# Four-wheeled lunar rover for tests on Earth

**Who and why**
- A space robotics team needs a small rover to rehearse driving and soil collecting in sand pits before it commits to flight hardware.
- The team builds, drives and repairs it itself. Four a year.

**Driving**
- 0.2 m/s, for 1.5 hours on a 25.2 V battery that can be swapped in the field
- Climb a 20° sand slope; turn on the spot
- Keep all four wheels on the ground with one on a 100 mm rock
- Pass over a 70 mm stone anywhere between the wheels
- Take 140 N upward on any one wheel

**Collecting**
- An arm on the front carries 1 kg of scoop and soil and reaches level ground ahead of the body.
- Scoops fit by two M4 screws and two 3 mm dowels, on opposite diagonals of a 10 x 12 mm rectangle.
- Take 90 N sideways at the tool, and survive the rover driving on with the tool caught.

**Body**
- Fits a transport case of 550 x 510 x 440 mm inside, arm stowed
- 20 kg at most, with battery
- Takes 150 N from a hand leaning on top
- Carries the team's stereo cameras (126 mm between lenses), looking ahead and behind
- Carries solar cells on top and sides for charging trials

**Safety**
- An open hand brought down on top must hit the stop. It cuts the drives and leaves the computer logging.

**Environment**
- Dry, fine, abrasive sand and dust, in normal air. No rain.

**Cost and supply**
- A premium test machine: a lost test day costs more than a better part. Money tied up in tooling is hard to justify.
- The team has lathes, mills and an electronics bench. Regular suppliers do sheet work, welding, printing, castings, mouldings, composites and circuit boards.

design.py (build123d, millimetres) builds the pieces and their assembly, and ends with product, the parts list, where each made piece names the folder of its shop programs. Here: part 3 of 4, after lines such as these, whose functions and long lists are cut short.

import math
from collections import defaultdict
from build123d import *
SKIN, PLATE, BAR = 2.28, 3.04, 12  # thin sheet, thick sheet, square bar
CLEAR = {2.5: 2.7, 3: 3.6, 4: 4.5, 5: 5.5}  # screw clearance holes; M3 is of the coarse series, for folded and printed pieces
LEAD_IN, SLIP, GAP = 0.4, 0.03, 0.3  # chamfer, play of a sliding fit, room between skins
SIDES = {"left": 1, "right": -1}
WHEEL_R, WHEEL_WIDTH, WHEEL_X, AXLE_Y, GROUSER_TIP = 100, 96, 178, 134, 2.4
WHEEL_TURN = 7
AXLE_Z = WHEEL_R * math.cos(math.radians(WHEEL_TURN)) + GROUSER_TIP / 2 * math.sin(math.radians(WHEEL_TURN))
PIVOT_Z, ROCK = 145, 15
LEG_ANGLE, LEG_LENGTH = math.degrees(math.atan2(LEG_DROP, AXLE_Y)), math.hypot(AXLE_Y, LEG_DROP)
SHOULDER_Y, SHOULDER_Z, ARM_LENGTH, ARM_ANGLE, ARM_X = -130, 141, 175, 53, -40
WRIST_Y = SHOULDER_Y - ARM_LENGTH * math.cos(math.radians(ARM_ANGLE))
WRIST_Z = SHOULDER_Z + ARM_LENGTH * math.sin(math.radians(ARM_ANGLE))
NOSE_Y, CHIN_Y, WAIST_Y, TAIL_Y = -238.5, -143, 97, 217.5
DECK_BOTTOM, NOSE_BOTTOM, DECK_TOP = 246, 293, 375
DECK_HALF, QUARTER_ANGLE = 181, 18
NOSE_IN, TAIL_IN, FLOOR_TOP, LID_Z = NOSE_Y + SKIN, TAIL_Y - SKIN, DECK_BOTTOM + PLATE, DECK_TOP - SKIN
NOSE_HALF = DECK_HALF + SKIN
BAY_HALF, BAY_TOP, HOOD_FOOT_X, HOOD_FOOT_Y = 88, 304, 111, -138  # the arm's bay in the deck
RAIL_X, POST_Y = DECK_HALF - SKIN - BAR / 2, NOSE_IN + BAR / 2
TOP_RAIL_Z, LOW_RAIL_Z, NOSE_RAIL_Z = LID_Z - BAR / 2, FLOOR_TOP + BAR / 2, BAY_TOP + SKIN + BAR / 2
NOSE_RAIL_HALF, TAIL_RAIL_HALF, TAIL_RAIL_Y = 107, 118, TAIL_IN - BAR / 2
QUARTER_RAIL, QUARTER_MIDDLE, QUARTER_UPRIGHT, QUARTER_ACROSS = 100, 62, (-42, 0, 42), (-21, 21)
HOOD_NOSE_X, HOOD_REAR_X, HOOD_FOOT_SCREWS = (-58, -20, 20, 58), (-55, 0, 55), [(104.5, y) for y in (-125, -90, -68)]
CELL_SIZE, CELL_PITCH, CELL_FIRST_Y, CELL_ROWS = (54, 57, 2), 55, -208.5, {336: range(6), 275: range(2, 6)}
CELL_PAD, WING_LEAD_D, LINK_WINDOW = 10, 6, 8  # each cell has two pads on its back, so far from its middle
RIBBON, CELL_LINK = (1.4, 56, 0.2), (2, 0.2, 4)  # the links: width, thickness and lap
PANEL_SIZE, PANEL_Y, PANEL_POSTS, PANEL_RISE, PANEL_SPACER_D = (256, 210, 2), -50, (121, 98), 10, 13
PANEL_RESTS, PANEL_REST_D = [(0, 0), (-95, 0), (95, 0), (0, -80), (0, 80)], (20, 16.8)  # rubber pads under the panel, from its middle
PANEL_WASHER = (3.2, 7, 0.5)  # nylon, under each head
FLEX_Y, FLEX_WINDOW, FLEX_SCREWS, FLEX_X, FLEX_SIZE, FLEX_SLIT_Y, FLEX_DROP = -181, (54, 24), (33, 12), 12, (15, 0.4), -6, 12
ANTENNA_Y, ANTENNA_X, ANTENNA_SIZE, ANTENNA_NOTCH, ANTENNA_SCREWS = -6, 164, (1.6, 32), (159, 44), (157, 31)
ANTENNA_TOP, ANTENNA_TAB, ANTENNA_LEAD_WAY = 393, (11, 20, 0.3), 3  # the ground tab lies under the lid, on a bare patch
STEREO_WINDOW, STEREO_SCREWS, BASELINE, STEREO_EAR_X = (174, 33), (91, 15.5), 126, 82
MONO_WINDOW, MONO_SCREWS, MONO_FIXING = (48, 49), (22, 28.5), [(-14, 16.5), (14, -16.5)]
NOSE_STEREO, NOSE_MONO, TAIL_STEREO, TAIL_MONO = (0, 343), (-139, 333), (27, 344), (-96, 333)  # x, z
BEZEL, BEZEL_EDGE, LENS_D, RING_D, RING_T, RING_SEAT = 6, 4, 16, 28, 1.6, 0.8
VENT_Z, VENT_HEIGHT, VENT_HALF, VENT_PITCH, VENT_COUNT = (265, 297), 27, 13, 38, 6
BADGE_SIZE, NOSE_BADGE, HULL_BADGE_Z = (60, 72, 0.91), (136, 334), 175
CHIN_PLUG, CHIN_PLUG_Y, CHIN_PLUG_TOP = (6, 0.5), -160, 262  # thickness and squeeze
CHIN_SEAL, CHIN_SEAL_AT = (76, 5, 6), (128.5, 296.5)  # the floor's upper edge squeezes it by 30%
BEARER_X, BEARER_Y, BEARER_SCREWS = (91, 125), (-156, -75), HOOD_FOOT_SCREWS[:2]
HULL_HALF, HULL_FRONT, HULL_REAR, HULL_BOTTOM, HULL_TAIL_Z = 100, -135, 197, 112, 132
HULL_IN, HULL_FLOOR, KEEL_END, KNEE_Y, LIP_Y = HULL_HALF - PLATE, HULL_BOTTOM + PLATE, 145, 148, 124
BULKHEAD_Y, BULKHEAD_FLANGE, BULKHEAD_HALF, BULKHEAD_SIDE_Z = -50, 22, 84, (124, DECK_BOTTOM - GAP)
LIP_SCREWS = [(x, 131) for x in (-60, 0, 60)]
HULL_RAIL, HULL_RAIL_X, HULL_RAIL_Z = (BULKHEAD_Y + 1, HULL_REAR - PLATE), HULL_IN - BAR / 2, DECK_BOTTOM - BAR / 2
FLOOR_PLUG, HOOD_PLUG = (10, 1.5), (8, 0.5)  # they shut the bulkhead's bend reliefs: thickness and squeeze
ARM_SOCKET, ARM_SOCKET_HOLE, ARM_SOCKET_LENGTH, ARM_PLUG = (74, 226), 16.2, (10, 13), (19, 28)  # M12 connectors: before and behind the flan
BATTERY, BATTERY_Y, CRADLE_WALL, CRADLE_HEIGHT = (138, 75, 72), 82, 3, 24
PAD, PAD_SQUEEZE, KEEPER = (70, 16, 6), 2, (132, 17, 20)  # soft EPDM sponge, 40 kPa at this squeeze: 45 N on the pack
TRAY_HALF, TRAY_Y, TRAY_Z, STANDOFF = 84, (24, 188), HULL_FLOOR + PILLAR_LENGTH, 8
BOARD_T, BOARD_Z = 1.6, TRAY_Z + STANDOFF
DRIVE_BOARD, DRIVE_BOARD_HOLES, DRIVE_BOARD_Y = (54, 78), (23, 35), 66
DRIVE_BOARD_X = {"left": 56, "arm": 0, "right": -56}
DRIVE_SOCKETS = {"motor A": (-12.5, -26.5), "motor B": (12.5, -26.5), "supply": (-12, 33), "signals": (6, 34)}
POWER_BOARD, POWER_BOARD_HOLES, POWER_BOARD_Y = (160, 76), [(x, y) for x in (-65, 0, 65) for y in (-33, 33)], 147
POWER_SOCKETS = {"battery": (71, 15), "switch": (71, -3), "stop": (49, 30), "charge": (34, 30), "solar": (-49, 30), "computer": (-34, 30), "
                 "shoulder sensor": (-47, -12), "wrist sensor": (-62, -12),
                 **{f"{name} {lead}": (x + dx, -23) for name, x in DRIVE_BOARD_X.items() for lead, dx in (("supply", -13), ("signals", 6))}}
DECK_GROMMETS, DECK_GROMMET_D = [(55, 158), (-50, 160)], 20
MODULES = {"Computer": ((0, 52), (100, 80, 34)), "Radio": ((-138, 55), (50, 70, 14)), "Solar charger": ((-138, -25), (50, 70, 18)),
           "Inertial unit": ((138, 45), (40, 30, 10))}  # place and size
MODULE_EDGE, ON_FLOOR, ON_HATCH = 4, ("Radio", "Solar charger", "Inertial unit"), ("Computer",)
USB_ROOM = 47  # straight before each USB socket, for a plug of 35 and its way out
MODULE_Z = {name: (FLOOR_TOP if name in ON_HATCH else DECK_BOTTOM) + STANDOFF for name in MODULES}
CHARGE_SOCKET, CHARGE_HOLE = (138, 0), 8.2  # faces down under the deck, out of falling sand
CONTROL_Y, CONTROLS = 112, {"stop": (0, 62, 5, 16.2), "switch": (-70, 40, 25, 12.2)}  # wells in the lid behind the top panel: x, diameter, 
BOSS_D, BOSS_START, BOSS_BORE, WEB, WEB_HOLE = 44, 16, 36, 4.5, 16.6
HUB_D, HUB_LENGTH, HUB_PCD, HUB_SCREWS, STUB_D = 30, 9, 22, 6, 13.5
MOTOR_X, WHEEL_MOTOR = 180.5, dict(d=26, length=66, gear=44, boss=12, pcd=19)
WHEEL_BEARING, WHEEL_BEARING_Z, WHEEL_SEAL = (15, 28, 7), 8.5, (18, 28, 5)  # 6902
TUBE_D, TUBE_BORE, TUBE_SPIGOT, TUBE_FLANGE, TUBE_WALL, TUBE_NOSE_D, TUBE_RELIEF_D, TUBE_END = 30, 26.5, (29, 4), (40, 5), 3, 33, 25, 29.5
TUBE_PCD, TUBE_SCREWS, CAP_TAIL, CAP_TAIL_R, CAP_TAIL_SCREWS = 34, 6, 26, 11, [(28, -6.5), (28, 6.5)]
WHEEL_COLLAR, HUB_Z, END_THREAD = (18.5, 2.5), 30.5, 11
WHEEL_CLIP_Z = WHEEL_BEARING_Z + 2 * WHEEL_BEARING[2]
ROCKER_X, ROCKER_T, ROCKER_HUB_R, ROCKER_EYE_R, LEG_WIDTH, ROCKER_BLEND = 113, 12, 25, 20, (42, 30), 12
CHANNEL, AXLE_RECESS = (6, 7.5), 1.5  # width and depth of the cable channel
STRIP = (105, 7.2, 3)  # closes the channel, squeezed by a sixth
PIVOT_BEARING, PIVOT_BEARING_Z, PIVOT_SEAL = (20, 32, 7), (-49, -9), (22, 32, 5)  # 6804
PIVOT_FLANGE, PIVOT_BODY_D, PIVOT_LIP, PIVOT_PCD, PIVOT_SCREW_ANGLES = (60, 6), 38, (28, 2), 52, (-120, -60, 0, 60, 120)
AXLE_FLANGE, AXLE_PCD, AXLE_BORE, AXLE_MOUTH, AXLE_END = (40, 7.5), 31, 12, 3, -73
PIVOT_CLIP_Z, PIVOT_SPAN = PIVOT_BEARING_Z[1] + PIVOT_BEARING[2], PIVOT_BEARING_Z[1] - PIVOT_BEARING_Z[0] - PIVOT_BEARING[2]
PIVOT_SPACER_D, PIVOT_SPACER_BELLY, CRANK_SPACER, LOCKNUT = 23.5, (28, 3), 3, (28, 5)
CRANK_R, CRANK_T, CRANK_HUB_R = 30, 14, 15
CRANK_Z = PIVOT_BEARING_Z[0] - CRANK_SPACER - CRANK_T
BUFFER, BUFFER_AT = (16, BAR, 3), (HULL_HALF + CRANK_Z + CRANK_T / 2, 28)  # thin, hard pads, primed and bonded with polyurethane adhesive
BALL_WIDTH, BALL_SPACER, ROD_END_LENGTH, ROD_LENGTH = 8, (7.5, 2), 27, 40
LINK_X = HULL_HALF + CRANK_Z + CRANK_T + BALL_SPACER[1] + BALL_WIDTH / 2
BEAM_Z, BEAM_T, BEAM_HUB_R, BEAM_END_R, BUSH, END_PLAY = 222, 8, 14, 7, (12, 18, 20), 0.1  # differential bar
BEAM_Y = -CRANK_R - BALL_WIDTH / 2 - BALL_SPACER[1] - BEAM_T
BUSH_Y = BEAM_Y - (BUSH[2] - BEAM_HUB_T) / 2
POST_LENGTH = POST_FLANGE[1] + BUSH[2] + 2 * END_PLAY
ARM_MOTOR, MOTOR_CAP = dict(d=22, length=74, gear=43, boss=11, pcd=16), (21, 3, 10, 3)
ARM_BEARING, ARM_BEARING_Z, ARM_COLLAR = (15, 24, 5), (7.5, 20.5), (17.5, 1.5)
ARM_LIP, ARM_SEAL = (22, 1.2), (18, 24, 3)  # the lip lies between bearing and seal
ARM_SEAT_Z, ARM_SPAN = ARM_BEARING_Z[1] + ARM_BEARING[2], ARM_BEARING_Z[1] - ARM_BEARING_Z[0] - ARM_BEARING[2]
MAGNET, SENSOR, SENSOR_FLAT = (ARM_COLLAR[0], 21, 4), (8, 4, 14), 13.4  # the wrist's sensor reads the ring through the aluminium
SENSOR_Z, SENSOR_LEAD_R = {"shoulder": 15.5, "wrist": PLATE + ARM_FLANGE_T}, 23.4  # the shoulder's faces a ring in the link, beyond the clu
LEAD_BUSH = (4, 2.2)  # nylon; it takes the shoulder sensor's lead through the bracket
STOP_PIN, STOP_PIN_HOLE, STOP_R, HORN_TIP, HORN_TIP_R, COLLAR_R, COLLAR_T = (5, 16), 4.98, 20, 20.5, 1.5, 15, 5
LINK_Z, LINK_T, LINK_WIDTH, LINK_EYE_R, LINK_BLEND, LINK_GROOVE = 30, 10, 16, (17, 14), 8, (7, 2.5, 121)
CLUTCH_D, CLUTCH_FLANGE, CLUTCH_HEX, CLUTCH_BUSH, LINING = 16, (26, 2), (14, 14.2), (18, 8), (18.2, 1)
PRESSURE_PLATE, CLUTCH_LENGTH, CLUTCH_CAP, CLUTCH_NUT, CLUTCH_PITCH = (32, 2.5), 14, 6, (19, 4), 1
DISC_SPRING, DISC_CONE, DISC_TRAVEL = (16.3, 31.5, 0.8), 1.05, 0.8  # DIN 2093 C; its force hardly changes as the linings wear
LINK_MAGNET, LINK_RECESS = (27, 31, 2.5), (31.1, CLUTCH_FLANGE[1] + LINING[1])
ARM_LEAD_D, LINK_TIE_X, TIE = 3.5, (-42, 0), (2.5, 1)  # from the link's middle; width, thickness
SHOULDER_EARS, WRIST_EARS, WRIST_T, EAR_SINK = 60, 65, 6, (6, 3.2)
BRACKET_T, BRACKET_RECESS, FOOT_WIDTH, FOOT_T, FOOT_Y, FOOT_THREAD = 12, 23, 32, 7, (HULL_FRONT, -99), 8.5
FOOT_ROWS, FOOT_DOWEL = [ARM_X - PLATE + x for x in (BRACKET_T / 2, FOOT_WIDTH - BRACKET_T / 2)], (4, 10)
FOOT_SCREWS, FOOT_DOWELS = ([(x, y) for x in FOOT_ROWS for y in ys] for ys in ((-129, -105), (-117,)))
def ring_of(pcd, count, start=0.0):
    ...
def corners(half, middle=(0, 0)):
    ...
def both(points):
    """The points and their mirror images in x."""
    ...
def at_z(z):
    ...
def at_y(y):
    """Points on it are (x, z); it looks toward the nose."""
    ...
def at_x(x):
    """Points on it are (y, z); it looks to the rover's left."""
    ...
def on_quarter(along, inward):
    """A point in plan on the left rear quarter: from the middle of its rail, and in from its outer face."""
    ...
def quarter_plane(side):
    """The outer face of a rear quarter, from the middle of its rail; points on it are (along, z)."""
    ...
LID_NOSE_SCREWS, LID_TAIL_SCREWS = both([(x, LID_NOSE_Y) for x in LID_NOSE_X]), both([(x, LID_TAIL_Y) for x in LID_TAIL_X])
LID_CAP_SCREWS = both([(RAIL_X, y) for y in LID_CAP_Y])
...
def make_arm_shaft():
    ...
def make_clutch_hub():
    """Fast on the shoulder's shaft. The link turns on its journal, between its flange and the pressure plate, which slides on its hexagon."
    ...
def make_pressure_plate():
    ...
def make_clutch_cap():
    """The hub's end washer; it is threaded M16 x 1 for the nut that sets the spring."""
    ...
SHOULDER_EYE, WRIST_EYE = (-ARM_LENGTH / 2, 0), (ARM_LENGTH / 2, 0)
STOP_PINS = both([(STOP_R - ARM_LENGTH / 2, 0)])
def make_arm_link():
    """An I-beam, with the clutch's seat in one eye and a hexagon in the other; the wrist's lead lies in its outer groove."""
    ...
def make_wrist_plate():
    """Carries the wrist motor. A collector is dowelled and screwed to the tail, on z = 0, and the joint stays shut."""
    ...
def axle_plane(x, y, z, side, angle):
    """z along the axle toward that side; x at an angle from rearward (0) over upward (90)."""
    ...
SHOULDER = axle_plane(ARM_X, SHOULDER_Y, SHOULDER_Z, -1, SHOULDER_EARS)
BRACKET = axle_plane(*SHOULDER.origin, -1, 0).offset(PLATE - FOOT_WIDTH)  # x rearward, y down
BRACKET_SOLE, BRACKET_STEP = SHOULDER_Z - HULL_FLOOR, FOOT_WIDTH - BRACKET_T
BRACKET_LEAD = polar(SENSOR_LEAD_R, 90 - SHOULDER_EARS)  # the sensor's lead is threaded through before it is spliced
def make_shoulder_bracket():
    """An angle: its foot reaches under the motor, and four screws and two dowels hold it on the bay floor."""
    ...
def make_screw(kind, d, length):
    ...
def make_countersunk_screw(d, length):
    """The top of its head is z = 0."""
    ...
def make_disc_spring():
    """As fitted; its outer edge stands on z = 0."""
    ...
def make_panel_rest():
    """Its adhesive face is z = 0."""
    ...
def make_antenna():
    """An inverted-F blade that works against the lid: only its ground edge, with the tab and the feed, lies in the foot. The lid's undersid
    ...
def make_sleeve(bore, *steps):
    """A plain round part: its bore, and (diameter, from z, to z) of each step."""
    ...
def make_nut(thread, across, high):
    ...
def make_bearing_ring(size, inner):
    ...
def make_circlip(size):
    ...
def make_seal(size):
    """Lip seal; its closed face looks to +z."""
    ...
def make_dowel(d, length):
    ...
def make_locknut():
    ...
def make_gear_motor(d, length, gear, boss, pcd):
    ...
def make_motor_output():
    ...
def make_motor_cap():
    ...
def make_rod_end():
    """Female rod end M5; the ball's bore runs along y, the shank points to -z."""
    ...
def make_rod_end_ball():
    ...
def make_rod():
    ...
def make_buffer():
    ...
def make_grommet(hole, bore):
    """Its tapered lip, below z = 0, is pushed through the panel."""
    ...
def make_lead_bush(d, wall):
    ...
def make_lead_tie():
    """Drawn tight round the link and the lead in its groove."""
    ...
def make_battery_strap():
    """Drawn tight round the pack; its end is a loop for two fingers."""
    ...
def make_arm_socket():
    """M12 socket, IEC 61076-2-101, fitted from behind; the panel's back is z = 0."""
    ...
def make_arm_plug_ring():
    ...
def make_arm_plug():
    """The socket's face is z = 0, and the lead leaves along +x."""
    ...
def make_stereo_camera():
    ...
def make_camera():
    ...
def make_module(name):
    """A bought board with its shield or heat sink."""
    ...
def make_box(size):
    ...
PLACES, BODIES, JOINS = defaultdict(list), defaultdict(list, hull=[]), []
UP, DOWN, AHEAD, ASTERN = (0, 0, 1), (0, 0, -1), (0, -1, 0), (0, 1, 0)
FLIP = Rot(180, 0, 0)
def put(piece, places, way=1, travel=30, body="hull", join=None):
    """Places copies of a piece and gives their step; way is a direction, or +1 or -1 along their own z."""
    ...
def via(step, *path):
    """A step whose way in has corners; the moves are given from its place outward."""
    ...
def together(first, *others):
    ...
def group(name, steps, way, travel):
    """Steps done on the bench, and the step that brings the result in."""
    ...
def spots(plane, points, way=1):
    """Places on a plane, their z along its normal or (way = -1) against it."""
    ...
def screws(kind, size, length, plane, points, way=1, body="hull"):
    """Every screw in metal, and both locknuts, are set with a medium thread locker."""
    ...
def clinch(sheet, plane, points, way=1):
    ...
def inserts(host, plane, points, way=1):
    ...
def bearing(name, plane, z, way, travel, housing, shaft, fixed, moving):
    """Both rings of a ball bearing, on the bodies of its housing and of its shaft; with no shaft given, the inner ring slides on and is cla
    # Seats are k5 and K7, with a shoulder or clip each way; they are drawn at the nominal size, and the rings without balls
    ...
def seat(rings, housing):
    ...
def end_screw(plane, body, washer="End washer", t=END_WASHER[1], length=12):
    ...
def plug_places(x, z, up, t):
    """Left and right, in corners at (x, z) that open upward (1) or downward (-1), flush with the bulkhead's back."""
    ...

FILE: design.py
def hull_steps():
    tub = put("Hull tub", Pos())
    steps = [tub, *[put("Clinch nut M4", spots(at_x(s * HULL_IN), PIVOT_SCREWS, -s), travel=5, join=("press", tub)) for s in SIDES.values()]]
    rails = put("Stop rail", spots(at_z(HULL_FLOOR + BAR / 2), [(0, -BUFFER_AT[1]), (0, BUFFER_AT[1])]), travel=140)
    steps += [rails, screws("Button", 4, 10, at_z(HULL_BOTTOM), STOP_RAIL_SCREWS, -1),
              put("Rocker buffer", spots(at_z(HULL_FLOOR + BAR), corners(BUFFER_AT)), travel=140, join=("glue", rails))]
    wall = put("Bulkhead", Pos())
    nuts = [clinch(wall, at_x(s * (HULL_IN - PLATE)), BULKHEAD_SIDE_SCREWS, -s) for s in SIDES.values()]
    nuts += [clinch(wall, at_z(HULL_FLOOR + PLATE), BULKHEAD_FLOOR_SCREWS), clinch(wall, at_z(BAY_TOP - PLATE), HOOD_REAR_SCREWS, -1)]
    sockets = [put("Arm socket", spots(at_y(BULKHEAD_Y), both([ARM_SOCKET])), -1, 15), put("Arm socket nut", spots(at_y(BULKHEAD_Y - PLATE), both([ARM_SOCKET])), travel=10)]
    post = Plane((0, BULKHEAD_Y, BEAM_Z), x_dir=UP, z_dir=ASTERN)
    steps += group("bulkhead", [wall, *nuts, *sockets, put("Bar post", Location(post), travel=10), screws("Button", 4, 8, at_y(BULKHEAD_Y - PLATE), BEAM_POST_SCREWS)], UP, 140)
    steps.append(screws("Button", 3, 8, at_z(HULL_BOTTOM), BULKHEAD_FLOOR_SCREWS, -1))
    steps.append(put("Floor plug", plug_places(HULL_IN, HULL_FLOOR, 1, FLOOR_PLUG[0]), ASTERN, 12, join=("glue", tub)))
    for s in SIDES.values():
        steps.append(put("Hull rail", Pos(s * HULL_RAIL_X, 0, HULL_RAIL_Z) * Rot(0, 0, 90), UP, 20))
        steps.append(screws("Button", 3, 8, at_x(s * HULL_HALF), BULKHEAD_SIDE_SCREWS + HULL_RAIL_SCREWS, s))
    return steps


def wheel_planes(side, end):
    """At the gearhead's face: the plane of the fixed parts, x toward the pivot, and that of the turning parts."""
    s, y = SIDES[side], -AXLE_Y if end == "front" else AXLE_Y
    return [axle_plane(s * MOTOR_X, y, AXLE_Z, s, a) for a in (LEG_ANGLE if end == "front" else 180 - LEG_ANGLE, 90 + WHEEL_TURN)]

def drive_steps(side, end):
    (fixed, turning), rocker, wheel, rings = wheel_planes(side, end), f"{side} rocker", f"{end} {side} wheel", []
    out, (bore, outside, width) = tuple(fixed.z_dir), WHEEL_BEARING
    tube = put("Drive housing", Location(fixed), body=rocker)
    motor = together(put("Wheel motor", Location(fixed), -1, 90, rocker), put("Wheel motor output", Location(turning), body=wheel))
    shaft = put("Wheel shaft", Location(turning), body=wheel)
    spindle = [shaft, *[bearing("Wheel bearing", fixed, WHEEL_BEARING_Z + k * width, 1, 35, rings, shaft, rocker, wheel) for k in range(2)]]
    seat(rings, tube)
    steps = [tube, motor, screws("Cap", 2.5, 6, fixed.offset(TUBE_WALL), ring_of(WHEEL_MOTOR["pcd"], 4, 45), body=rocker), *group(f"{end} {side} spindle", spindle, out, 30),
             put("Wheel circlip", Location(fixed.offset(WHEEL_CLIP_Z)), travel=20, body=rocker, join=("snap", tube)),
             put("Wheel seal", Location(fixed.offset(TUBE_END - WHEEL_SEAL[2])), travel=20, body=rocker, join=("press", tube)),
             put("Seal sleeve", Location(turning.offset(WHEEL_CLIP_Z)), travel=20, body=wheel),
             put("Wheel hub", Location(turning.offset(HUB_Z)), travel=15, body=wheel), *end_screw(turning.offset(HUB_Z + HUB_LENGTH), wheel)]
    return group(f"{end} {side} drive", steps, out, 20)


def drive_cap_steps(side, end):
    cap, rocker = wheel_planes(side, end)[0].offset(ROCKER_X - PLATE - MOTOR_X), f"{side} rocker"
    return [put("Drive cap", Location(cap), -1, 10, rocker),
            screws("Cap", 2.5, 20, cap, ring_of(TUBE_PCD, TUBE_SCREWS, 30), -1, rocker), screws("Cap", 2.5, 8, cap, CAP_TAIL_SCREWS, -1, rocker)]


def rocker_steps(side):
    s, rocker, rings = SIDES[side], f"{side} rocker", []
    pivot, level = (axle_plane(s * HULL_HALF, 0, PIVOT_Z, s, a) for a in (90, 90 - 90 * s))
    out, inward, arm = (s, 0, 0), (-s, 0, 0), level.offset(ROCKER_X - HULL_HALF)
    # On the bench a tube through the housing's lip backs the inner rings while the axle is pressed home.
    axle = put("Pivot axle", Location(level), 1, 90, rocker)
    housing = put("Pivot housing", Location(pivot))
    inner, outer = (bearing("Pivot bearing", pivot, z, 1, 60, rings, shaft, "hull", rocker) for z, shaft in zip(PIVOT_BEARING_Z, (None, axle)))
    seat(rings, housing)
    between = Location(pivot.offset(PIVOT_BEARING_Z[0] + PIVOT_BEARING[2]))
    cartridge = [housing, inner, put("Housing spacer", between, travel=55), put("Pivot spacer", between, travel=55, body=rocker), outer,
                 put("Pivot circlip", Location(pivot.offset(PIVOT_CLIP_Z)), travel=15, join=("snap", housing)),
                 put("Pivot seal", Location(pivot.offset(PIVOT_FLANGE[1] - PIVOT_SEAL[2])), travel=10, join=("press", housing)), axle]
    blank, strip_x = put("Rocker", Location(arm), body=rocker), LEG_LENGTH - AXLE_FLANGE[0] / 2 - STRIP[0] / 2
    strips = put("Channel strip", [Location(arm) * leg * Pos(strip_x, 0) for leg in LEGS], -1, 6, rocker, ("press", blank))
    # Each lead goes through its seat ahead of the drive and is laid in the open channel; strips and caps then shut it in.
    leg = [blank, *drive_steps(side, "front"), *drive_steps(side, "rear"), strips, *drive_cap_steps(side, "front"), *drive_cap_steps(side, "rear")]
    ball = Pos(s * LINK_X, -CRANK_R, PIVOT_Z) * Rot(0, 0, 90) * FLIP
    top = Pos(s * LINK_X, -CRANK_R, BEAM_Z)
    link, middle = f"{side} link", Pos(s * LINK_X, -CRANK_R, (PIVOT_Z + BEAM_Z + ROD_LENGTH) / 2)
    rod = [put("Link rod", middle, body=link), put("Jam nut", top * Pos(0, 0, -ROD_END_LENGTH) * FLIP, UP, 15, link),
           put("Jam nut", Pos(s * LINK_X, -CRANK_R, PIVOT_Z + ROD_END_LENGTH), DOWN, 15, link),
           together(put("Rod end", ball, DOWN, 12, link), put("Rod end ball", ball, body=rocker)),
           together(put("Rod end", top, UP, 12, link), put("Rod end ball", top, body="differential bar"))]
    face = level.offset(CRANK_Z + CRANK_T)
    crank = [put("Crank", Location(level.offset(CRANK_Z)), body=rocker), put("Ball spacer", spots(face, [(-s * CRANK_R, 0)]), travel=5, body=rocker),
             *group(link, rod, out, 15), screws("Cap", 5, 20, face.offset(BALL_SPACER[1] + BALL_WIDTH), [(-s * CRANK_R, 0)], body=rocker)]
    bench, bring = group(f"{side} crank", crank, inward, 26)
    return [*group(f"{side} pivot", cartridge, out, 80), screws("Cap", 4, 12, at_x(s * (HULL_HALF + PIVOT_FLANGE[1])), PIVOT_SCREWS, s),
            *group(rocker, leg, out, 20), screws("Cap", 4, 16, arm.offset(ROCKER_T), ring_of(AXLE_PCD, 4, 45), body=rocker),
            put("Crank spacer", Location(pivot.offset(CRANK_Z + CRANK_T)), inward, 28, rocker),
            bench, via(bring, (-s * 22, 0, 0), (0, 0, 25), (0, 20, 0), (0, 0, 110)), put("Locknut", Location(pivot.offset(CRANK_Z - LOCKNUT[1])), inward, 12, rocker)]


def differential_steps():
    body, plane = "differential bar", Plane((0, BEAM_Y, BEAM_Z), x_dir=(1, 0, 0), z_dir=ASTERN)
    bar = put("Differential bar", Location(plane), body=body)
    bush = put("Bar bush", Location(plane.offset(BUSH_Y - BEAM_Y)), travel=22, body=body, join=("press", bar))
    end = plane.offset(BULKHEAD_Y + POST_LENGTH - BEAM_Y)
    fit = [*group(body, [bar, bush], ASTERN, 25), put("Large washer M5", Location(end), travel=5), screws("Button", 5, 10, end.offset(1), [(0, 0)])]
    return fit, [screws("Cap", 5, 16, plane.offset(BEAM_T + BALL_SPACER[1] + BALL_WIDTH), both([(LINK_X, 0)]), body=body)]


def tray_steps():
    under = at_z(TRAY_Z)
    tray = put("Board tray", Location(under))
    bench = [tray, put("Standoff", spots(under, BOARD_SCREWS), -1, 12, join=("press", tray))]
    return [put("Battery cradle", Pos(0, BATTERY_Y, HULL_FLOOR), travel=140), put("Tray pillar", spots(at_z(HULL_FLOOR), PILLAR_SCREWS), travel=140),
            screws("Button", 4, 10, at_z(HULL_BOTTOM), PILLAR_SCREWS, -1),
            *group("tray", bench, UP, 65), screws("Button", 4, 10, under.offset(PLATE), PILLAR_SCREWS),
            put("Drive board", [Pos(x, DRIVE_BOARD_Y, BOARD_Z) for x in DRIVE_BOARD_X.values()], travel=50), put("Power board", Pos(0, POWER_BOARD_Y, BOARD_Z), travel=50),
            screws("Button", 3, 6, at_z(BOARD_Z + BOARD_T), BOARD_SCREWS)]


def battery_steps():
    """The pack goes in, and is drawn out by its strap, with the rear wall's five screws undone."""
    rear, lip, floor = put("Hull rear wall", Pos()), at_z(HULL_FLOOR + PLATE), HULL_FLOOR + CRADLE_WALL
    keeper = put("Battery keeper", Location(lip), travel=10, join=("glue", rear))
    pad = put("Battery pad", spots(at_y(KEEPER_Y), [(0, HULL_FLOOR + PLATE + KEEPER[2] / 2)]), travel=10, join=("glue", keeper))
    bench = [rear, *group("keeper", [keeper, inserts(keeper, lip, LIP_SCREWS, -1), pad], UP, 10),
             put("Badge plate", spots(at_y(HULL_REAR), [(0, HULL_BADGE_Z)], -1), travel=5, join=("glue", rear))]
    pack = put("Battery", Pos(0, BATTERY_Y, floor))
    strap = put("Battery strap", Pos(0, BATTERY_Y, floor + BATTERY[2] / 2), join=("tie", pack))
    return [*group("pack", [pack, {"put": strap["put"], "in_place": "tied"}], ASTERN, 160), *group("rear wall", bench, ASTERN, 80),
            screws("Button", 3, 10, at_z(HULL_BOTTOM), LIP_SCREWS, -1), screws("Button", 3, 10, at_y(HULL_REAR), REAR_WALL_SCREWS, -1)]


def arm_joint_steps(name, shell, plate, grip, length, fixed, body):
    """A gear motor, housing, sensor and shaft on a plate, which is so thick under the ear screws of that length; the shaft belongs to the link."""
    turning, rings, between = axle_plane(*fixed.origin, -1, 180 - ARM_ANGLE), [], ARM_BEARING_Z[0] + ARM_BEARING[2]
    motor = together(put("Arm motor", Location(fixed), -1, 60, body), put("Arm motor cap", Location(fixed), body=body), put("Arm motor output", Location(turning), body="arm link"))
    housing, shaft = put(shell, Location(fixed), body=body), put("Arm shaft", Location(turning), body="arm link")
    first, second = (bearing("Arm bearing", fixed, z, 1, 35, rings, shaft, body, "arm link") for z in ARM_BEARING_Z)
    seat(rings, housing)
    carrier = put("Magnet spacer", Location(turning.offset(between)), body="arm link")
    magnet = [put("Angle magnet", Location(turning.offset(between + (ARM_SPAN - MAGNET[2]) / 2)), body="arm link", join=("glue", carrier))] if name == "wrist" else []
    spindle = [shaft, first, carrier, *magnet, put("Ring spacer", Location(fixed.offset(between)), body=body), second]
    sensor = put("Angle sensor", Location(fixed) * Pos(0, SENSOR_FLAT + SENSOR[1] / 2, SENSOR_Z[name]), tuple(fixed.y_dir), 10, body, ("glue", housing))
    seal = put("Arm seal", Location(fixed.offset(ARM_END - ARM_SEAL[2])), travel=15, body=body, join=("press", housing))
    return [plate, motor, screws("Cap", 2.5, 6, fixed.offset(PLATE), ring_of(ARM_MOTOR["pcd"], 4, 45), body=body),
            *group(f"{name} housing", [housing, sensor, *group(f"{name} spindle", spindle, (1, 0, 0), 40), seal], (-1, 0, 0), 25),
            screws("Cap", 3, length, fixed.offset(PLATE - grip), EARS, -1, body), put("Arm spacer", Location(turning.offset(ARM_SEAT_Z)), travel=18, body="arm link")]


LINK = axle_plane(ARM_X, (SHOULDER_Y + WRIST_Y) / 2, (SHOULDER_Z + WRIST_Z) / 2, -1, 180 - ARM_ANGLE).offset(LINK_Z)
WRIST = axle_plane(ARM_X, WRIST_Y, WRIST_Z, -1, WRIST_EARS)


def clutch_steps(link):
    """The link goes onto the shoulder between the clutch's two linings."""
    eye, body = Plane(Location(LINK) * Pos(*SHOULDER_EYE)), "arm link"
    at = lambda piece, z, way=1, **more: put(piece, Location(eye.offset(z)), way, 20, body, **more)
    pins = put("Stop pin", spots(LINK.offset(LINK_T - STOP_PIN[1]), STOP_PINS), 1, 20, body, ("press", link))
    bench = [link, pins, at("Clutch bush", (LINK_RECESS[1] + LINK_T - CLUTCH_BUSH[1]) / 2, join=("press", link)), at("Link magnet", LINK_RECESS[1] - LINK_MAGNET[2], -1, join=("glue", link))]
    spring = LINK_T + LINING[1] + PRESSURE_PLATE[1]
    return [at("Clutch hub", 0), at("Clutch lining", CLUTCH_FLANGE[1]), *group("link", bench, (-1, 0, 0), 25), at("Clutch lining", LINK_T), at("Pressure plate", LINK_T + LINING[1]),
            at("Disc spring", spring), *end_screw(eye.offset(CLUTCH_LENGTH), body, "Clutch cap", CLUTCH_CAP, 20), at("Clutch nut", spring + DISC_SPRING[2] + DISC_CONE - DISC_TRAVEL)]


def arm_steps():
    """The arm is built on the bench, dowelled and screwed to the bay floor, and plugged into the bulkhead from outside."""
    bracket, under = put("Shoulder bracket", Location(BRACKET)), at_z(HULL_BOTTOM)
    shoulder = arm_joint_steps("shoulder", "Shoulder housing", bracket, BRACKET_T, 16, SHOULDER, "hull")
    bush = put("Lead bush", spots(BRACKET.offset(BRACKET_STEP), [BRACKET_LEAD]), -1, 15, join=("glue", bracket))
    wrist = arm_joint_steps("wrist", "Arm housing", put("Wrist plate", Location(WRIST.offset(PLATE - WRIST_T)), body="wrist"), WRIST_T - EAR_SINK[1], 8, WRIST, "wrist")
    link = put("Arm link", Location(LINK), body="arm link")
    ties = put("Lead tie", spots(LINK, [(x, 0) for x in LINK_TIE_X]), body="arm link", join=("tie", link))
    arm = [*shoulder, bush, *clutch_steps(link), *group("wrist", wrist, (1, 0, 0), 15), *end_screw(Plane(Location(LINK) * Pos(*WRIST_EYE, LINK_T)), "arm link")]
    faces = [Location(Plane((x, BULKHEAD_Y - ARM_SOCKET_LENGTH[0], z), x_dir=DOWN, z_dir=AHEAD)) for x, z in both([ARM_SOCKET])]
    return [*group("arm", arm, AHEAD, 60), put("Foot dowel", spots(under, FOOT_DOWELS), -1, 12, join=("press", bracket)), screws("Button", 4, 10, under, FOOT_SCREWS, -1),
            *[via(together(put("Arm plug", face), put("Arm plug ring", face)), (0, -12, 0), (-face.position.X, 0, 0), (0, -200, 0)) for face in faces],
            {"put": ties["put"], "in_place": "tied"}]


def module_steps(sheet, under, names, points):
    return [put("Standoff", spots(under, points), -1, 12, join=("press", sheet)), *[put(name, Pos(*MODULES[name][0], MODULE_Z[name])) for name in names],
            screws("Button", 3, 6, under.offset(STANDOFF + BOARD_T), points)]


def hatch_steps():
    under = at_z(FLOOR_TOP)
    hatch = put("Deck hatch", Location(under))
    grommets = put("Large grommet", spots(under, DECK_GROMMETS), travel=10, join=("snap", hatch))
    bench, bring = group("hatch", [hatch, grommets, *module_steps(hatch, under, ON_HATCH, HATCH_MODULE_SCREWS)], UP, 140)
    return [bench, via(bring, (0, 0, 20), (0, -15, 0), (0, 0, 140)), screws("Button", 4, 12, under.offset(PLATE), HATCH_SCREWS)]


def deck_floor_steps():
    under, floor = at_z(DECK_BOTTOM), put("Deck floor", Pos())
    socket = Pos(*CHARGE_SOCKET, DECK_BOTTOM) * FLIP
    bench = [floor, *module_steps(floor, under, ON_FLOOR, FLOOR_MODULE_SCREWS),
             put("Charge socket", socket, travel=16), put("Socket nut", socket * Pos(0, 0, -PLATE) * FLIP, travel=14)]
    hood = put("Bay hood", Pos())
    roof = [hood, clinch(hood, at_z(FLOOR_TOP + SKIN), both(HOOD_FOOT_SCREWS)), put("Nose rail", Pos(0, POST_Y, NOSE_RAIL_Z)), screws("Button", 3, 8, at_z(BAY_TOP), HOOD_NOSE_SCREWS, -1)]
    return [*group("deck floor", bench, UP, 100), screws("Button", 4, 10, at_z(FLOOR_TOP), DECK_SCREWS), *group("hood", roof, UP, 70),
            screws("Button", 3, 8, at_z(BAY_TOP + SKIN), HOOD_REAR_SCREWS), screws("Button", 3, 8, under, both(HOOD_FOOT_SCREWS[len(BEARER_SCREWS):]), -1),
            put("Hood plug", plug_places(BAY_HALF, BAY_TOP, -1, HOOD_PLUG[0]), ASTERN, 12, join=("glue", hood)),
            put("Chin plug", [Location(at_x(x)) for x in (BAY_HALF + SKIN, -BAY_HALF - SKIN - CHIN_PLUG[0])], UP, 70, join=("glue", floor)),
            put("Deck bearer", [Location(under.offset(-PLATE)), Location(under) * Rot(0, 180, 0)], AHEAD, 70), screws("Button", 3, 10, under.offset(-PLATE), both(BEARER_SCREWS), -1)]


def side_steps(side):
    s = SIDES[side]
    plate, inward, face = put(f"{side.capitalize()} side plate", Pos()), (-s, 0, 0), at_x(s * NOSE_HALF)
    along, (x, y), quarter = Rot(0, 0, 90), on_quarter(0, SKIN + BAR / 2), quarter_plane(s)
    bench = [plate, clinch(plate, at_y(TAIL_IN - SKIN), [(s * a, z) for a, z in SIDE_FLANGE_SCREWS]),
             put("Bottom rail", Pos(s * RAIL_X, 0, LOW_RAIL_Z) * along, inward), screws("Button", 3, 8, at_x(s * DECK_HALF), SIDE_HIDDEN_SCREWS, s),
             put("Quarter rail", [Pos(s * x, y, z) * Rot(0, 0, 90 + s * QUARTER_ANGLE) for z in (LOW_RAIL_Z, TOP_RAIL_Z)], UP, 140),
             screws("Button", 3, 8, quarter, [(a, z) for a in QUARTER_ACROSS for z in (LOW_RAIL_Z, TOP_RAIL_Z)]),
             put("Top rail", Pos(s * RAIL_X, 0, TOP_RAIL_Z) * along, inward), put("Nose post", Location(Plane((s * RAIL_X, POST_Y, 0), x_dir=UP, z_dir=(1, 0, 0))), inward)]
    bench.append(put("Wing grommet", spots(at_x(s * (DECK_HALF - SKIN)), WING_LEADS, s), travel=6, join=("snap", plate)))
    wing = put("Solar wing", Location(at_x(s * (DECK_HALF + SKIN / 2) - SKIN / 2)))
    cells = put("Solar cell", spots(face, CELLS, s), travel=5, join=("glue", wing))
    ribbons = put("Cell ribbon", spots(face.offset(s * CELL_SIZE[2]), CELLS, s), join=("solder", cells))
    links = [put(piece, spots(face, points, -s), travel=5) for piece, points in (("Cell link", CELL_SEAMS), ("Row link", [ROW_SEAM]))]
    for name, (y, z) in zip(links[0]["put"] + links[1]["put"], CELL_SEAMS + [ROW_SEAM]):  # each is soldered to the two nearest cells
        nearest = sorted(range(len(CELLS)), key=lambda k: math.dist(CELLS[k], (y, z)))[:2]
        JOINS.extend([name, cells["put"][k], "solder"] for k in nearest)
    laid = [{**cells, "put": list(unit)} for unit in zip(cells["put"], ribbons["put"])]
    bench += [*group(f"{side} wing", [wing, *laid, *links], (s, 0, 0), 10), screws("Black", 3, 10, face, WING_SCREWS, s)]
    return group(f"{side} side", bench, UP, 140)


def camera_steps(name, y, way, stereo, mono):
    """Both cameras of the nose or the tail, on their bezels behind the skin."""
    steps = []
    for piece, (x, z), pattern, eyes in (("Stereo", stereo, STEREO_SCREWS, both([(BASELINE / 2, 0)])), ("Camera", mono, MONO_SCREWS, [(0, 0)])):
        plane = Plane((x, y, z), x_dir=(-way[1], 0, 0), z_dir=way)
        back, frame = plane.offset(-BEZEL), put(f"{piece} bezel", Location(plane))
        bench = [frame, inserts(frame, plane, corners(pattern)), put("Lens ring", spots(plane.offset(SKIN - RING_SEAT), eyes), travel=5, join=("glue", frame))]
        if piece == "Stereo":
            ears = both([(STEREO_EAR_X, 0)])
            bench += [inserts(frame, back, ears, -1), put("Stereo camera", Location(back), -1, 15), screws("Button", 3, 6, back.offset(-2), ears, -1)]
        else:
            bench += [put("Camera", Location(back), -1, 15), screws("Button", 3, 12, plane.offset(SKIN), MONO_FIXING)]
        steps += [*group(f"{name} {piece.lower()}", bench, (0, -way[1], 0), 35), screws("Button", 3, 6, plane.offset(SKIN), corners(pattern))]
    return steps


def end_plate_steps():
    nose, tail = put("Nose plate", Pos()), put("Tail plate", Pos())
    front = [nose, clinch(nose, at_z(LID_Z - SKIN), LID_NOSE_SCREWS, -1), *camera_steps("nose", NOSE_IN, AHEAD, NOSE_STEREO, NOSE_MONO),
             put("Badge plate", spots(at_y(NOSE_Y), [NOSE_BADGE]), travel=5, join=("glue", nose)),
             put("Chin seal", spots(at_y(NOSE_IN), both([CHIN_SEAL_AT]), -1), travel=10, join=("glue", nose))]
    rear = [tail, clinch(tail, at_z(LID_Z - SKIN), LID_TAIL_SCREWS, -1), put("Vent filter", spots(at_y(TAIL_IN), [(0, sum(VENT_Z) / 2)]), travel=30, join=("glue", tail)),
            *camera_steps("tail", TAIL_IN, ASTERN, TAIL_STEREO, TAIL_MONO)]
    return [put("Tail rail", Pos(0, TAIL_RAIL_Y, LOW_RAIL_Z), travel=140), screws("Button", 3, 8, at_z(DECK_BOTTOM), FLOOR_SCREWS, -1),
            *group("nose", front, AHEAD, 40), screws("Button", 3, 8, at_y(NOSE_Y), NOSE_SCREWS),
            *group("tail", rear, ASTERN, 40), screws("Button", 3, 8, at_y(TAIL_Y), both(SIDE_FLANGE_SCREWS) + TAIL_RAIL_SCREWS, -1)]


def lid_steps():
    under, top = at_z(LID_Z), at_z(DECK_TOP)
    lid, holder = put("Lid", Location(under)), put("Flex holder", Pos(0, FLEX_Y, LID_Z))
    bench = [lid, clinch(lid, under, PANEL_SCREWS, -1), *group("flex holder", [holder, inserts(holder, under, corners(FLEX_SCREWS, (0, FLEX_Y)))], DOWN, 10)]
    for side, s in SIDES.items():
        place = Pos(s * ANTENNA_X, ANTENNA_Y, LID_Z) * Rot(0, 0, 90 - 90 * s)
        foot = put("Antenna foot", place)
        blade = put("Antenna", place, travel=20, join=("glue", foot))
        bench += group(f"{side} antenna", [foot, inserts(foot, under, [p for p in corners(ANTENNA_SCREWS, (0, ANTENNA_Y)) if p[0] * s > 0]), blade], DOWN, 25)
    well = put("Control well", Location(under))
    stop, switch = (Pos(x, CONTROL_Y, LID_Z - depth) for x, _, depth, _ in CONTROLS.values())
    controls = [well, inserts(well, under, CONTROL_SCREWS), put("Stop button", stop, travel=55), put("Stop button nut", stop * Pos(0, 0, -PLATE) * FLIP, travel=35),
                put("Main switch", switch, -1, 30), put("Switch nut", switch, travel=28)]
    bench += [*group("controls", controls, DOWN, 25), screws("Button", 3, 6, top, CONTROL_SCREWS)]
    panel = put("Top panel", Pos(0, PANEL_Y, DECK_TOP + PANEL_RISE), travel=10)
    leads = put("Flex lead", spots(under, both([(FLEX_X, FLEX_Y + FLEX_SLIT_Y)])), travel=20, join=("solder", panel))
    rests, face = put("Panel rest", spots(top, [(x, PANEL_Y + y) for x, y in PANEL_RESTS], -1), UP, 15, join=("glue", lid)), top.offset(PANEL_RISE + PANEL_SIZE[2])
    bench += [screws("Cap", 3, 6, top, LID_FITTING_SCREWS), put("Panel spacer", spots(top, PANEL_SCREWS), travel=15), rests, leads, panel,
              put("Panel washer", spots(face, PANEL_SCREWS), travel=5), screws("Cap", 3, 16, face.offset(PANEL_WASHER[2]), PANEL_SCREWS)]
    return [*group("lid", bench, UP, 60), screws("Button", 3, 8, top, LID_SCREWS), screws("Cap", 3, 8, top, LID_CAP_SCREWS)]


def wheel_steps(side, end):
    body, turning = f"{end} {side} wheel", wheel_planes(side, end)[1]
    cap = turning.offset(HUB_Z + HUB_LENGTH + WEB)
    return [put("Wheel", Location(turning.offset(WHEEL_X - MOTOR_X)), travel=100, body=body), put("Wheel cap", Location(cap), travel=10, body=body),
            screws("Cap", 3, 12, cap.offset(SKIN), ring_of(HUB_PCD, HUB_SCREWS, 30), body=body)]


WHEELS = [(side, end) for side in SIDES for end in ("front", "rear")]


def assembly_order():
    hull, (bar, links) = hull_steps(), differential_steps()
    return [*hull, *bar, *rocker_steps("left"), *rocker_steps("right"), *links, *tray_steps(), *deck_floor_steps(), *side_steps("left"), *side_steps("right"),
            *end_plate_steps(), *hatch_steps(), *lid_steps(), *arm_steps(), *battery_steps(), *[step for wheel in WHEELS for step in wheel_steps(*wheel)]]


def copies(piece, shape):
    return [place * shape for place in PLACES[piece]]


def screw_copies(kind, size, length):
    return copies(f"{kind} screw M{size}x{length}", make_countersunk_screw(size, length) if kind == "Countersunk" else make_screw(kind, size, length))


# ================================================================ cables
# Rails. Pack: 25.2 V, 20 A, through a 10 A fuse and the main switch; the charge socket and the solar charger feed it behind diodes and a 3 A fuse.
#   Motor rail: the pack's voltage, 6.2 A peak, behind the 16 A changeover relay. A 6 A relay first charges its 880 uF through a 10 ohm 5 W wirewound resistor
#   (2.9 A peak, 9 ms), and the controller closes the large one only once it reads the rail as full.
#   Computer: the pack's voltage, 1 A, behind a 3 A fuse.  12 V 1 A: converter on the power board, for the controller and the relays' coils.
#   5 V 0.1 A: from the controller, always on, for both angle sensors and the enable line.  5 V 1 A: a converter on each drive board, for its logic and Hall sensors.
# Stop button, by a 4-core lead. One contact feeds both relays' coils; the other feeds the enable line, which is wired straight to the sleep and reset pins of all
#   six bridges. Either cuts the drives alone. The controller reads the line, and won't start again if the motor rail has stayed up.
# Loads. Left and right drive boards: two wheel motors each, held to 1.4 A a motor, by 8-core leads (3 phases, 3 Hall signals, 5 V, ground) through the hollow axles.
#   Their keyed PHD plugs, 10 x 5, pass the axle's bore beside the other lead. The controller stops all wheels when the inertial unit reads 25 degrees of pitch,
#   since two rear wheels at peak torque could wind the rover over a step.
#   Arm drive board: shoulder and wrist motors, held to 0.3 A. Each joint's absolute angle sensor (5 V, ground, signal) is spliced into its motor's lead at the cap,
#   and the 11 cores end in an M12 plug at the bulkhead; behind it the sensor's three go to the power board. A dragged tool slips the shoulder's clutch;
#   the sensor reads the link itself, so the controller sees that and stops the wheels.
#   There are no holding brakes. With both relays at rest the same resistor lies across the motor rail, and brakes the motors through the bridges' diodes.
#   Computer, by USB: four cameras, the radio (a coaxial lead to each antenna), the inertial unit and, by a serial lead, the controller.
#   Solar charger: both wings (ten cells in series, 5.5 V 6 W, a lead from each end) and the top panel.
# The leads of stop button and main switch push onto their tabs, and are long enough to do so with the lid raised.
# Plugs inside hull and deck, and the ties that bundle the leads there, are left out
def cable(d, finish, *points):
    """A cable along straight runs through (x, y, z) or (x, y, z, body), with a bend of 3.3 diameters at each corner."""
    at, through = [Vector(p[:3]) for p in points], []
    ways = [(b - a).normalized() for a, b in zip(at, at[1:])]
    for k, p in enumerate(points):
        a, b = ways[max(k - 1, 0)], ways[min(k, len(ways) - 1)]
        reach = 3.3 * d * math.tan(math.radians(a.get_angle(b)) / 2)
        for spot, way in ((at[k] - a * reach, a), (at[k] + b * reach, b))[: 2 if reach > 0.5 else 1]:
            through.append([p[3] if len(p) > 3 else "hull", [round(v, 2) for v in spot], [round(v, 4) for v in way]])
    return {"d": d, "finish": finish, "through": through}

def cables():
    black, grey, red, top = "black rubber", "grey rubber", "red rubber", BOARD_Z + BOARD_T
    drive = lambda board, name: (DRIVE_BOARD_X[board] + DRIVE_SOCKETS[name][0], DRIVE_BOARD_Y + DRIVE_SOCKETS[name][1])
    power = lambda name: (POWER_SOCKETS[name][0], POWER_BOARD_Y + POWER_SOCKETS[name][1])
    plug = lambda spot, z: [(*spot, z), (*spot, top)]
    on = lambda plane, body, *points: [(*plane.from_local_coords(p), body) for p in points]
    leads = []
    for side, end in WHEELS:
        s, e, rocker, fixed = SIDES[side], -1 if end == "front" else 1, f"{side} rocker", wheel_planes(side, end)[0]
        z, inner = ROCKER_X + CHANNEL[1] - 2.2 - MOTOR_X, LEG_LENGTH - 2.2
        run = on(fixed, rocker, (WHEEL_MOTOR["d"] / 2, 0, z), (inner, 0, z), (inner, 0, 40 - MOTOR_X))
        rise = (s * (9 + 3 * e), run[-1][1])
        leads.append(cable(3.5, black, *run, (*rise, run[-1][2]), (*rise, 230 - 4 * e), *plug(drive(side, "motor A" if s * e < 0 else "motor B"), 230 - 4 * e)))
    (x, z), cap_z, rim = ARM_SOCKET, 2 - ARM_MOTOR["length"], ARM_MOTOR["d"] / 2
    plug_y, plug_z, socket_y = BULKHEAD_Y - ARM_SOCKET_LENGTH[0] - ARM_PLUG[0], z - ARM_PLUG[1], BULKHEAD_Y + ARM_SOCKET_LENGTH[1]
    leads.append(cable(ARM_LEAD_D, grey, (ARM_X - cap_z, SHOULDER_Y + rim, SHOULDER_Z), (ARM_X - cap_z, SHOULDER_Y + 24, SHOULDER_Z), (x, plug_y, SHOULDER_Z), (x, plug_y, plug_z)))
    # The wrist's lead hangs in a bow before it turns round the link's edge, and leaves the link over the shoulder's axis into a loop.
    behind, groove, out_z = axle_plane(*WRIST.origin, -1, -35), LINK_T - LINK_GROOVE[1] + ARM_LEAD_D / 2, CLUTCH_LENGTH + CLUTCH_CAP + 3
    leads.append(cable(ARM_LEAD_D, grey, *on(behind, "wrist", (rim, 0, cap_z), (24, 0, cap_z)),
                       *on(LINK, "arm link", (40, 40, -60), (44, 18, -24), (44, 18, LINK_T + 4), (24, 0, LINK_T + 4), (LINK_TIE_X[1] + 6, 0, groove), (LINK_TIE_X[0] - 6, 0, groove),
                           (-68, 0, out_z), (-88, 0, out_z)),
                       (-92, -100, 132), (-x, plug_y, 150), (-x, plug_y, plug_z)))
    for joint, plane, body, s, motor in (("shoulder", SHOULDER, "hull", 1, "motor B"), ("wrist", WRIST, "wrist", -1, "motor A")):
        foot = SENSOR_Z[joint] + SENSOR[2] / 2
        leads.append(cable(1.6, grey, *on(plane, body, (0, SENSOR_FLAT + SENSOR[1], foot), (0, SENSOR_LEAD_R, foot), (0, SENSOR_LEAD_R, -14), (0, rim + 1, -40), (0, rim + 1, cap_z + 2))))
        leads.append(cable(3, grey, (s * x, socket_y, z), (s * x, -15, z), (s * 50, 8, 236), *plug(drive("arm", motor), 236)))
        leads.append(cable(1.6, grey, (s * x, socket_y, z + 3), (s * x, -20, z + 3), (s * x, 20, 240), *plug(power(f"{joint} sensor"), 240)))
    for board in DRIVE_BOARD_X:
        leads += [cable(3.2, finish, *plug(drive(board, lead), 226)[::-1], *plug(power(f"{board} {lead}"), 226)) for lead, finish in (("supply", red), ("signals", grey))]
    leads.append(cable(4, red, (55, BATTERY_Y + BATTERY[1] / 2, 172), (55, 140, 172), (TRAY_HALF + 6, 140, 172), (TRAY_HALF + 6, 140, 229), *plug(power("battery"), 229)))

    def down(grommet, dx, dy, high, socket):
        x, y = DECK_GROMMETS[grommet][0] + dx, DECK_GROMMETS[grommet][1] + dy
        return [(x, y, high), (x, y, 235), *plug(power(socket), 215)]

    for name, d, length, dx, dy, high, slack in (("switch", 4, PLATE + 20, 3, -3, 310, 188), ("stop", 3, 34, 0, 4, 304, 178)):
        x, _, depth, _ = CONTROLS[name]
        leads.append(cable(d, red, (x, CONTROL_Y, LID_Z - depth - length), (x, CONTROL_Y, high), (x, slack, high), *down(0, dx, dy, high, name)))
    leads.append(cable(3, red, (*CHARGE_SOCKET, DECK_BOTTOM + 13), (*CHARGE_SOCKET, 286), *down(0, -4, -1, 286, "charge")))

    def port(name, dx, way):
        """A socket on a module's front (-1) or rear (1) face."""
        (x, y), (_, length, _) = MODULES[name]
        return x + dx, y + way * (length / 2 - 2), MODULE_Z[name] + 5

    def out(name, dx, way, run, high):
        x, y, z = port(name, dx, way)
        return [(x, y, z), (x, y + way * run, z), (x, y + way * run, high)]

    usb = lambda name, dx, way, high: out(name, dx, way, USB_ROOM, high)
    leads += [cable(3.5, red, *usb("Computer", -36, 1, 288), *down(1, -1, 4, 288, "computer")), cable(3.5, black, *usb("Computer", -20, 1, 294), *down(1, 4, -1, 294, "serial")),
              cable(3, red, *out("Solar charger", 10, -1, 14, 300), *down(1, -4, -2, 300, "solar")),
              cable(3, black, *usb("Computer", 42, 1, 296), *usb("Inertial unit", 0, 1, 296)[::-1]), cable(3.5, black, *usb("Computer", -5, 1, 316), *usb("Radio", 10, 1, 316)[::-1])]
    for (x, z), depth, dx, way, skin in ((NOSE_STEREO, 22, 0, -1, NOSE_IN), (NOSE_MONO, 20, -30, -1, NOSE_IN), (TAIL_STEREO, 22, TAIL_STEREO[0], 1, TAIL_IN), (TAIL_MONO, 20, 11, 1, TAIL_IN)):
        back, rise = skin - way * (BEZEL + depth), usb("Computer", dx, way, z)
        corner = [(x, rise[-1][1] if way > 0 else back + USB_ROOM, z)] * (x != dx)
        leads.append(cable(3.5, black, *rise, *corner, (x, back, z)))
    for s, dx in ((1, 0), (-1, -10)):
        x = port("Radio", dx, 1)[0]
        leads.append(cable(1.8, grey, *out("Radio", dx, 1, 10, 345), (x, 40, 345), (s * ANTENNA_X, ANTENNA_Y, 345), (s * ANTENNA_X, ANTENNA_Y, LID_Z - ANTENNA_TAB[2])))
        for k, (y, z) in enumerate(WING_LEADS):
            high = 325 + 2 * k + s
            leads.append(cable(1.6, red, (s * NOSE_HALF, y, z), (s * 166, y, z), (s * 166, y + 30, high), *out("Solar charger", dx / 2 - 5 - 2.5 * k, -1, 14, high)[::-1]))
        x, y = s * FLEX_X, FLEX_Y + FLEX_SLIT_Y
        leads.append(cable(2, red, (x, y, LID_Z - FLEX_DROP), (x, y, 318 + 3 * s), *out("Solar charger", 3 + 3 * s, -1, 14, 318 + 3 * s)[::-1]))
    return leads


SHEET, ALLOY, HARD_ALLOY, STAINLESS, NYLON = "aluminium 5052-H32", "aluminium 6061-T6", "aluminium 7075-T6", "stainless steel 303", "PA12"
SHAFT_STEEL, NICKEL = "alloy steel 42CrMo4", "nickel plated"  # the bar is bought quenched and tempered, 750 MPa yield
DECK, LID, HULL = "#8f908c anodised aluminium", "#9c948a anodised aluminium", "#a9abb3 anodised aluminium"
BRIGHT, STEEL, BLACK, WHITE = "aluminium", "stainless steel", "black plastic", "white plastic"


def made(folder, material, finish):
    return {"folder": folder, "material": material, "finish": finish}


def bought(name, material, finish, grams, **more):
    return {"bought": name, "material": material, "finish": finish, "grams": grams, **more}


def thread(male, d, pitch, z0, z1, points=((0, 0),)):
    return [{"male": male, "d": d, "pitch": pitch, "from": [x, y, z0], "to": [x, y, z1]} for x, y in points]


def wheel_axis(side, end):
    return {"at": list(wheel_planes(side, end)[0].origin), "axis": [1, 0, 0]}


WHEEL_UNIT = "planetary gear motor 26 mm, brushless with Hall sensors, 24 V 25 W, 406:1, 20 rpm, 4.5 N m, 8 N m peak, 8 mm keyed shaft"
ARM_UNIT = "planetary gear motor 22 mm, brushless with Hall sensors, 24 V 8 W, 1526:1, 5 rpm, 4.3 N m, 5.3 N m peak, 8 mm keyed shaft"
ANGULAR_BEARING = "angular-contact ball bearing 71802 AC, 15 x 24 x 5, 25 degrees, sealed, matched for pairs, 1.3 kN static"
CELL = "laminated silicon solar cell 54 x 57, tabbed to two pads on its back, 0.55 V 0.6 W"
ARM_CONNECTOR = "circular cable plug M12 A, 12 pins, angled, 30 V, 1.5 A"
ROD_END = "female rod end M5, right-hand, bore 5, 5.3 kN"

if __name__ == "__main__":
    order = assembly_order()
    assembly = Compound(children=[
        *copies("Hull tub", make_hull_tub()),  # Hull tub
        *copies("Bulkhead", make_bulkhead()),  # Bulkhead
        *copies("Floor plug", make_floor_plug()),  # Floor plug
        *copies("Hood plug", make_hood_plug()),  # Hood plug
        *copies("Chin plug", make_chin_plug()),  # Chin plug
        *copies("Chin seal", make_chin_seal()),  # Chin seal
        *copies("Deck bearer", make_deck_bearer()),  # Deck bearer
        *copies("Hull rear wall", make_hull_rear_wall()),  # Hull rear wall
        *copies("Hull rail", make_hull_rail()),  # Hull rail
        *copies("Stop rail", make_stop_rail()),  # Stop rail
        *copies("Battery cradle", make_battery_cradle()),  # Battery cradle
        *copies("Battery keeper", make_battery_keeper()),  # Battery keeper
        *copies("Tray pillar", make_tray_pillar()),  # Tray pillar
        *copies("Battery pad", make_battery_pad()),  # Battery pad
        *copies("Board tray", make_board_tray()),  # Board tray
        *copies("Drive board", make_drive_board()),  # Drive board
        *copies("Power board", make_power_board()),  # Power board
        *copies("Deck floor", make_deck_floor()),  # Deck floor
        *copies("Deck hatch", make_deck_hatch()),  # Deck hatch
        *copies("Bay hood", make_bay_hood()),  # Bay hood
        *copies("Left side plate", make_left_side_plate()),  # Left side plate
        *copies("Right side plate", make_right_side_plate()),  # Right side plate
        *copies("Nose plate", make_nose_plate()),  # Nose plate
        *copies("Tail plate", make_tail_plate()),  # Tail plate
        *copies("Lid", make_lid()),  # Lid
        *copies("Control well", make_control_well()),  # Control well
        *copies("Solar wing", make_solar_wing()),  # Solar wing
        *copies("Top rail", make_top_rail()),  # Top rail
        *copies("Bottom rail", make_bottom_rail()),  # Bottom rail
        *copies("Quarter rail", make_quarter_rail()),  # Quarter rail
        *copies("Nose rail", make_nose_rail()),  # Nose rail
        *copies("Tail rail", make_tail_rail()),  # Tail rail
        *copies("Nose post", make_nose_post()),  # Nose post
        *copies("Badge plate", make_badge_plate()),  # Badge plate
        *copies("Vent filter", make_vent_filter()),  # Vent filter
        *copies("Stereo bezel", make_stereo_bezel()),  # Stereo bezel
        *copies("Camera bezel", make_camera_bezel()),  # Camera bezel
        *copies("Lens ring", make_lens_ring()),  # Lens ring
        *copies("Panel spacer", make_panel_spacer()),  # Panel spacer
        *copies("Flex holder", make_flex_holder()),  # Flex holder
        *copies("Antenna foot", make_antenna_foot()),  # Antenna foot
        *copies("Wheel", make_wheel()),  # Wheel
        *copies("Wheel cap", make_wheel_cap()),  # Wheel cap
        *copies("Wheel hub", make_wheel_hub()),  # Wheel hub
        *copies("Wheel shaft", make_wheel_shaft()),  # Wheel shaft
        *copies("Seal sleeve", make_seal_sleeve()),  # Seal sleeve
        *copies("End washer", make_end_washer()),  # End washer
        *copies("Drive housing", make_drive_housing()),  # Drive housing
        *copies("Drive cap", make_drive_cap()),  # Drive cap
        *copies("Rocker", make_rocker()),  # Rocker
        *copies("Channel strip", make_channel_strip()),  # Channel strip
        *copies("Pivot housing", make_pivot_housing()),  # Pivot housing
        *copies("Pivot axle", make_pivot_axle()),  # Pivot axle
        *copies("Pivot spacer", make_pivot_spacer()),  # Pivot spacer
        *copies("Housing spacer", make_housing_spacer()),  # Housing spacer
        *copies("Crank spacer", make_crank_spacer()),  # Crank spacer
        *copies("Ball spacer", make_ball_spacer()),  # Ball spacer
        *copies("Arm spacer", make_arm_spacer()),  # Arm spacer
        *copies("Magnet spacer", make_magnet_spacer()),  # Magnet spacer
        *copies("Ring spacer", make_ring_spacer()),  # Ring spacer
        *copies("Crank", make_crank()),  # Crank
        *copies("Differential bar", make_differential_bar()),  # Differential bar
        *copies("Bar post", make_bar_post()),  # Bar post
        *copies("Arm housing", make_arm_housing()),  # Arm housing
        *copies("Shoulder housing", make_shoulder_housing()),  # Shoulder housing
        *copies("Clutch hub", make_clutch_hub()),  # Clutch hub
        *copies("Pressure plate", make_pressure_plate()),  # Pressure plate
        *copies("Clutch cap", make_clutch_cap()),  # Clutch cap
        *copies("Arm shaft", make_arm_shaft()),  # Arm shaft
        *copies("Arm link", make_arm_link()),  # Arm link
        *copies("Wrist plate", make_wrist_plate()),  # Wrist plate
        *copies("Shoulder bracket", make_shoulder_bracket()),  # Shoulder bracket
        *copies("Wheel motor", make_gear_motor(**WHEEL_MOTOR)),  # Wheel motor
        *copies("Wheel motor output", make_motor_output()),  # Wheel motor output
        *copies("Arm motor", make_gear_motor(**ARM_MOTOR)),  # Arm motor
        *copies("Arm motor cap", make_motor_cap()),  # Arm motor cap
        *copies("Arm motor output", make_motor_output()),  # Arm motor output
        *copies("Wheel bearing outer ring", make_bearing_ring(WHEEL_BEARING, False)),  # Wheel bearing outer ring
        *copies("Wheel bearing inner ring", make_bearing_ring(WHEEL_BEARING, True)),  # Wheel bearing inner ring
        *copies("Wheel circlip", make_circlip(WHEEL_BEARING[1])),  # Wheel circlip
        *copies("Pivot bearing outer ring", make_bearing_ring(PIVOT_BEARING, False)),  # Pivot bearing outer ring
        *copies("Pivot bearing inner ring", make_bearing_ring(PIVOT_BEARING, True)),  # Pivot bearing inner ring
        *copies("Pivot circlip", make_circlip(PIVOT_BEARING[1])),  # Pivot circlip
        *copies("Arm bearing outer ring", make_bearing_ring(ARM_BEARING, False)),  # Arm bearing outer ring
        *copies("Arm bearing inner ring", make_bearing_ring(ARM_BEARING, True)),  # Arm bearing inner ring
        *copies("Angle magnet", make_sleeve(MAGNET[0], (MAGNET[1], 0, MAGNET[2]))),  # Angle magnet
        *copies("Angle sensor", make_box(SENSOR)),  # Angle sensor
        *copies("Wheel seal", make_seal(WHEEL_SEAL)),  # Wheel seal
        *copies("Pivot seal", make_seal(PIVOT_SEAL)),  # Pivot seal
        *copies("Arm seal", make_seal(ARM_SEAL)),  # Arm seal
        *copies("Link magnet", make_sleeve(LINK_MAGNET[0], (LINK_MAGNET[1], 0, LINK_MAGNET[2]))),  # Link magnet
        *copies("Lead bush", make_sleeve(LEAD_BUSH[1], (LEAD_BUSH[0] - SLIP, 0, BRACKET_T))),  # Lead bush
        *copies("Clutch bush", make_sleeve(CLUTCH_D, (CLUTCH_BUSH[0], 0, CLUTCH_BUSH[1]))),  # Clutch bush
        *copies("Clutch lining", make_sleeve(LINING[0], (CLUTCH_FLANGE[0], 0, LINING[1]))),  # Clutch lining
        *copies("Disc spring", make_disc_spring()),  # Disc spring
        *copies("Clutch nut", make_nut(CLUTCH_D, *CLUTCH_NUT)),  # Clutch nut
        *copies("Stop pin", make_dowel(*STOP_PIN)),  # Stop pin
        *copies("Foot dowel", make_dowel(*FOOT_DOWEL)),  # Foot dowel
        *copies("Locknut", make_locknut()),  # Locknut
        *copies("Rod end", make_rod_end()),  # Rod end
        *copies("Rod end ball", make_rod_end_ball()),  # Rod end ball
        *copies("Link rod", make_rod()),  # Link rod
        *copies("Jam nut", make_nut(5, 8, 2.5)),  # Jam nut
        *copies("Bar bush", make_sleeve(BUSH[0], (BUSH[1], 0, BUSH[2]))),  # Bar bush
        *copies("Rocker buffer", make_buffer()),  # Rocker buffer
        *copies("Wing grommet", make_lead_bush(WING_LEAD_D, SKIN)),  # Wing grommet
        *copies("Lead tie", make_lead_tie()),  # Lead tie
        *copies("Arm socket", make_arm_socket()),  # Arm socket
        *copies("Arm socket nut", make_nut(16, 19, 3)),  # Arm socket nut
        *copies("Arm plug", make_arm_plug()),  # Arm plug
        *copies("Arm plug ring", make_arm_plug_ring()),  # Arm plug ring
        *copies("Large grommet", make_grommet(DECK_GROMMET_D, 15)),  # Large grommet
        *copies("Battery", make_box(BATTERY)),  # Battery
        *copies("Battery strap", make_battery_strap()),  # Battery strap
        *copies("Stereo camera", make_stereo_camera()),  # Stereo camera
        *copies("Camera", make_camera()),  # Camera
        *copies("Computer", make_module("Computer")),  # Computer
        *copies("Radio", make_module("Radio")),  # Radio
        *copies("Solar charger", make_module("Solar charger")),  # Solar charger
        *copies("Inertial unit", make_module("Inertial unit")),  # Inertial unit
        *copies("Antenna", make_antenna()),  # Antenna
        *copies("Solar cell", make_box(CELL_SIZE)),  # Solar cell
        *copies("Cell ribbon", make_box(RIBBON)),  # Cell ribbon
        *copies("Cell link", make_box(CELL_LINK_SIZE)),  # Cell link
        *copies("Row link", make_box(ROW_LINK_SIZE)),  # Row link
        *copies("Top panel", flat_plate(PANEL_SIZE, 3, corners(PANEL_POSTS), CLEAR[3])),  # Top panel
        *copies("Panel rest", make_panel_rest()),  # Panel rest
        *copies("Panel washer", make_sleeve(PANEL_WASHER[0], (PANEL_WASHER[1], 0, PANEL_WASHER[2]))),  # Panel washer
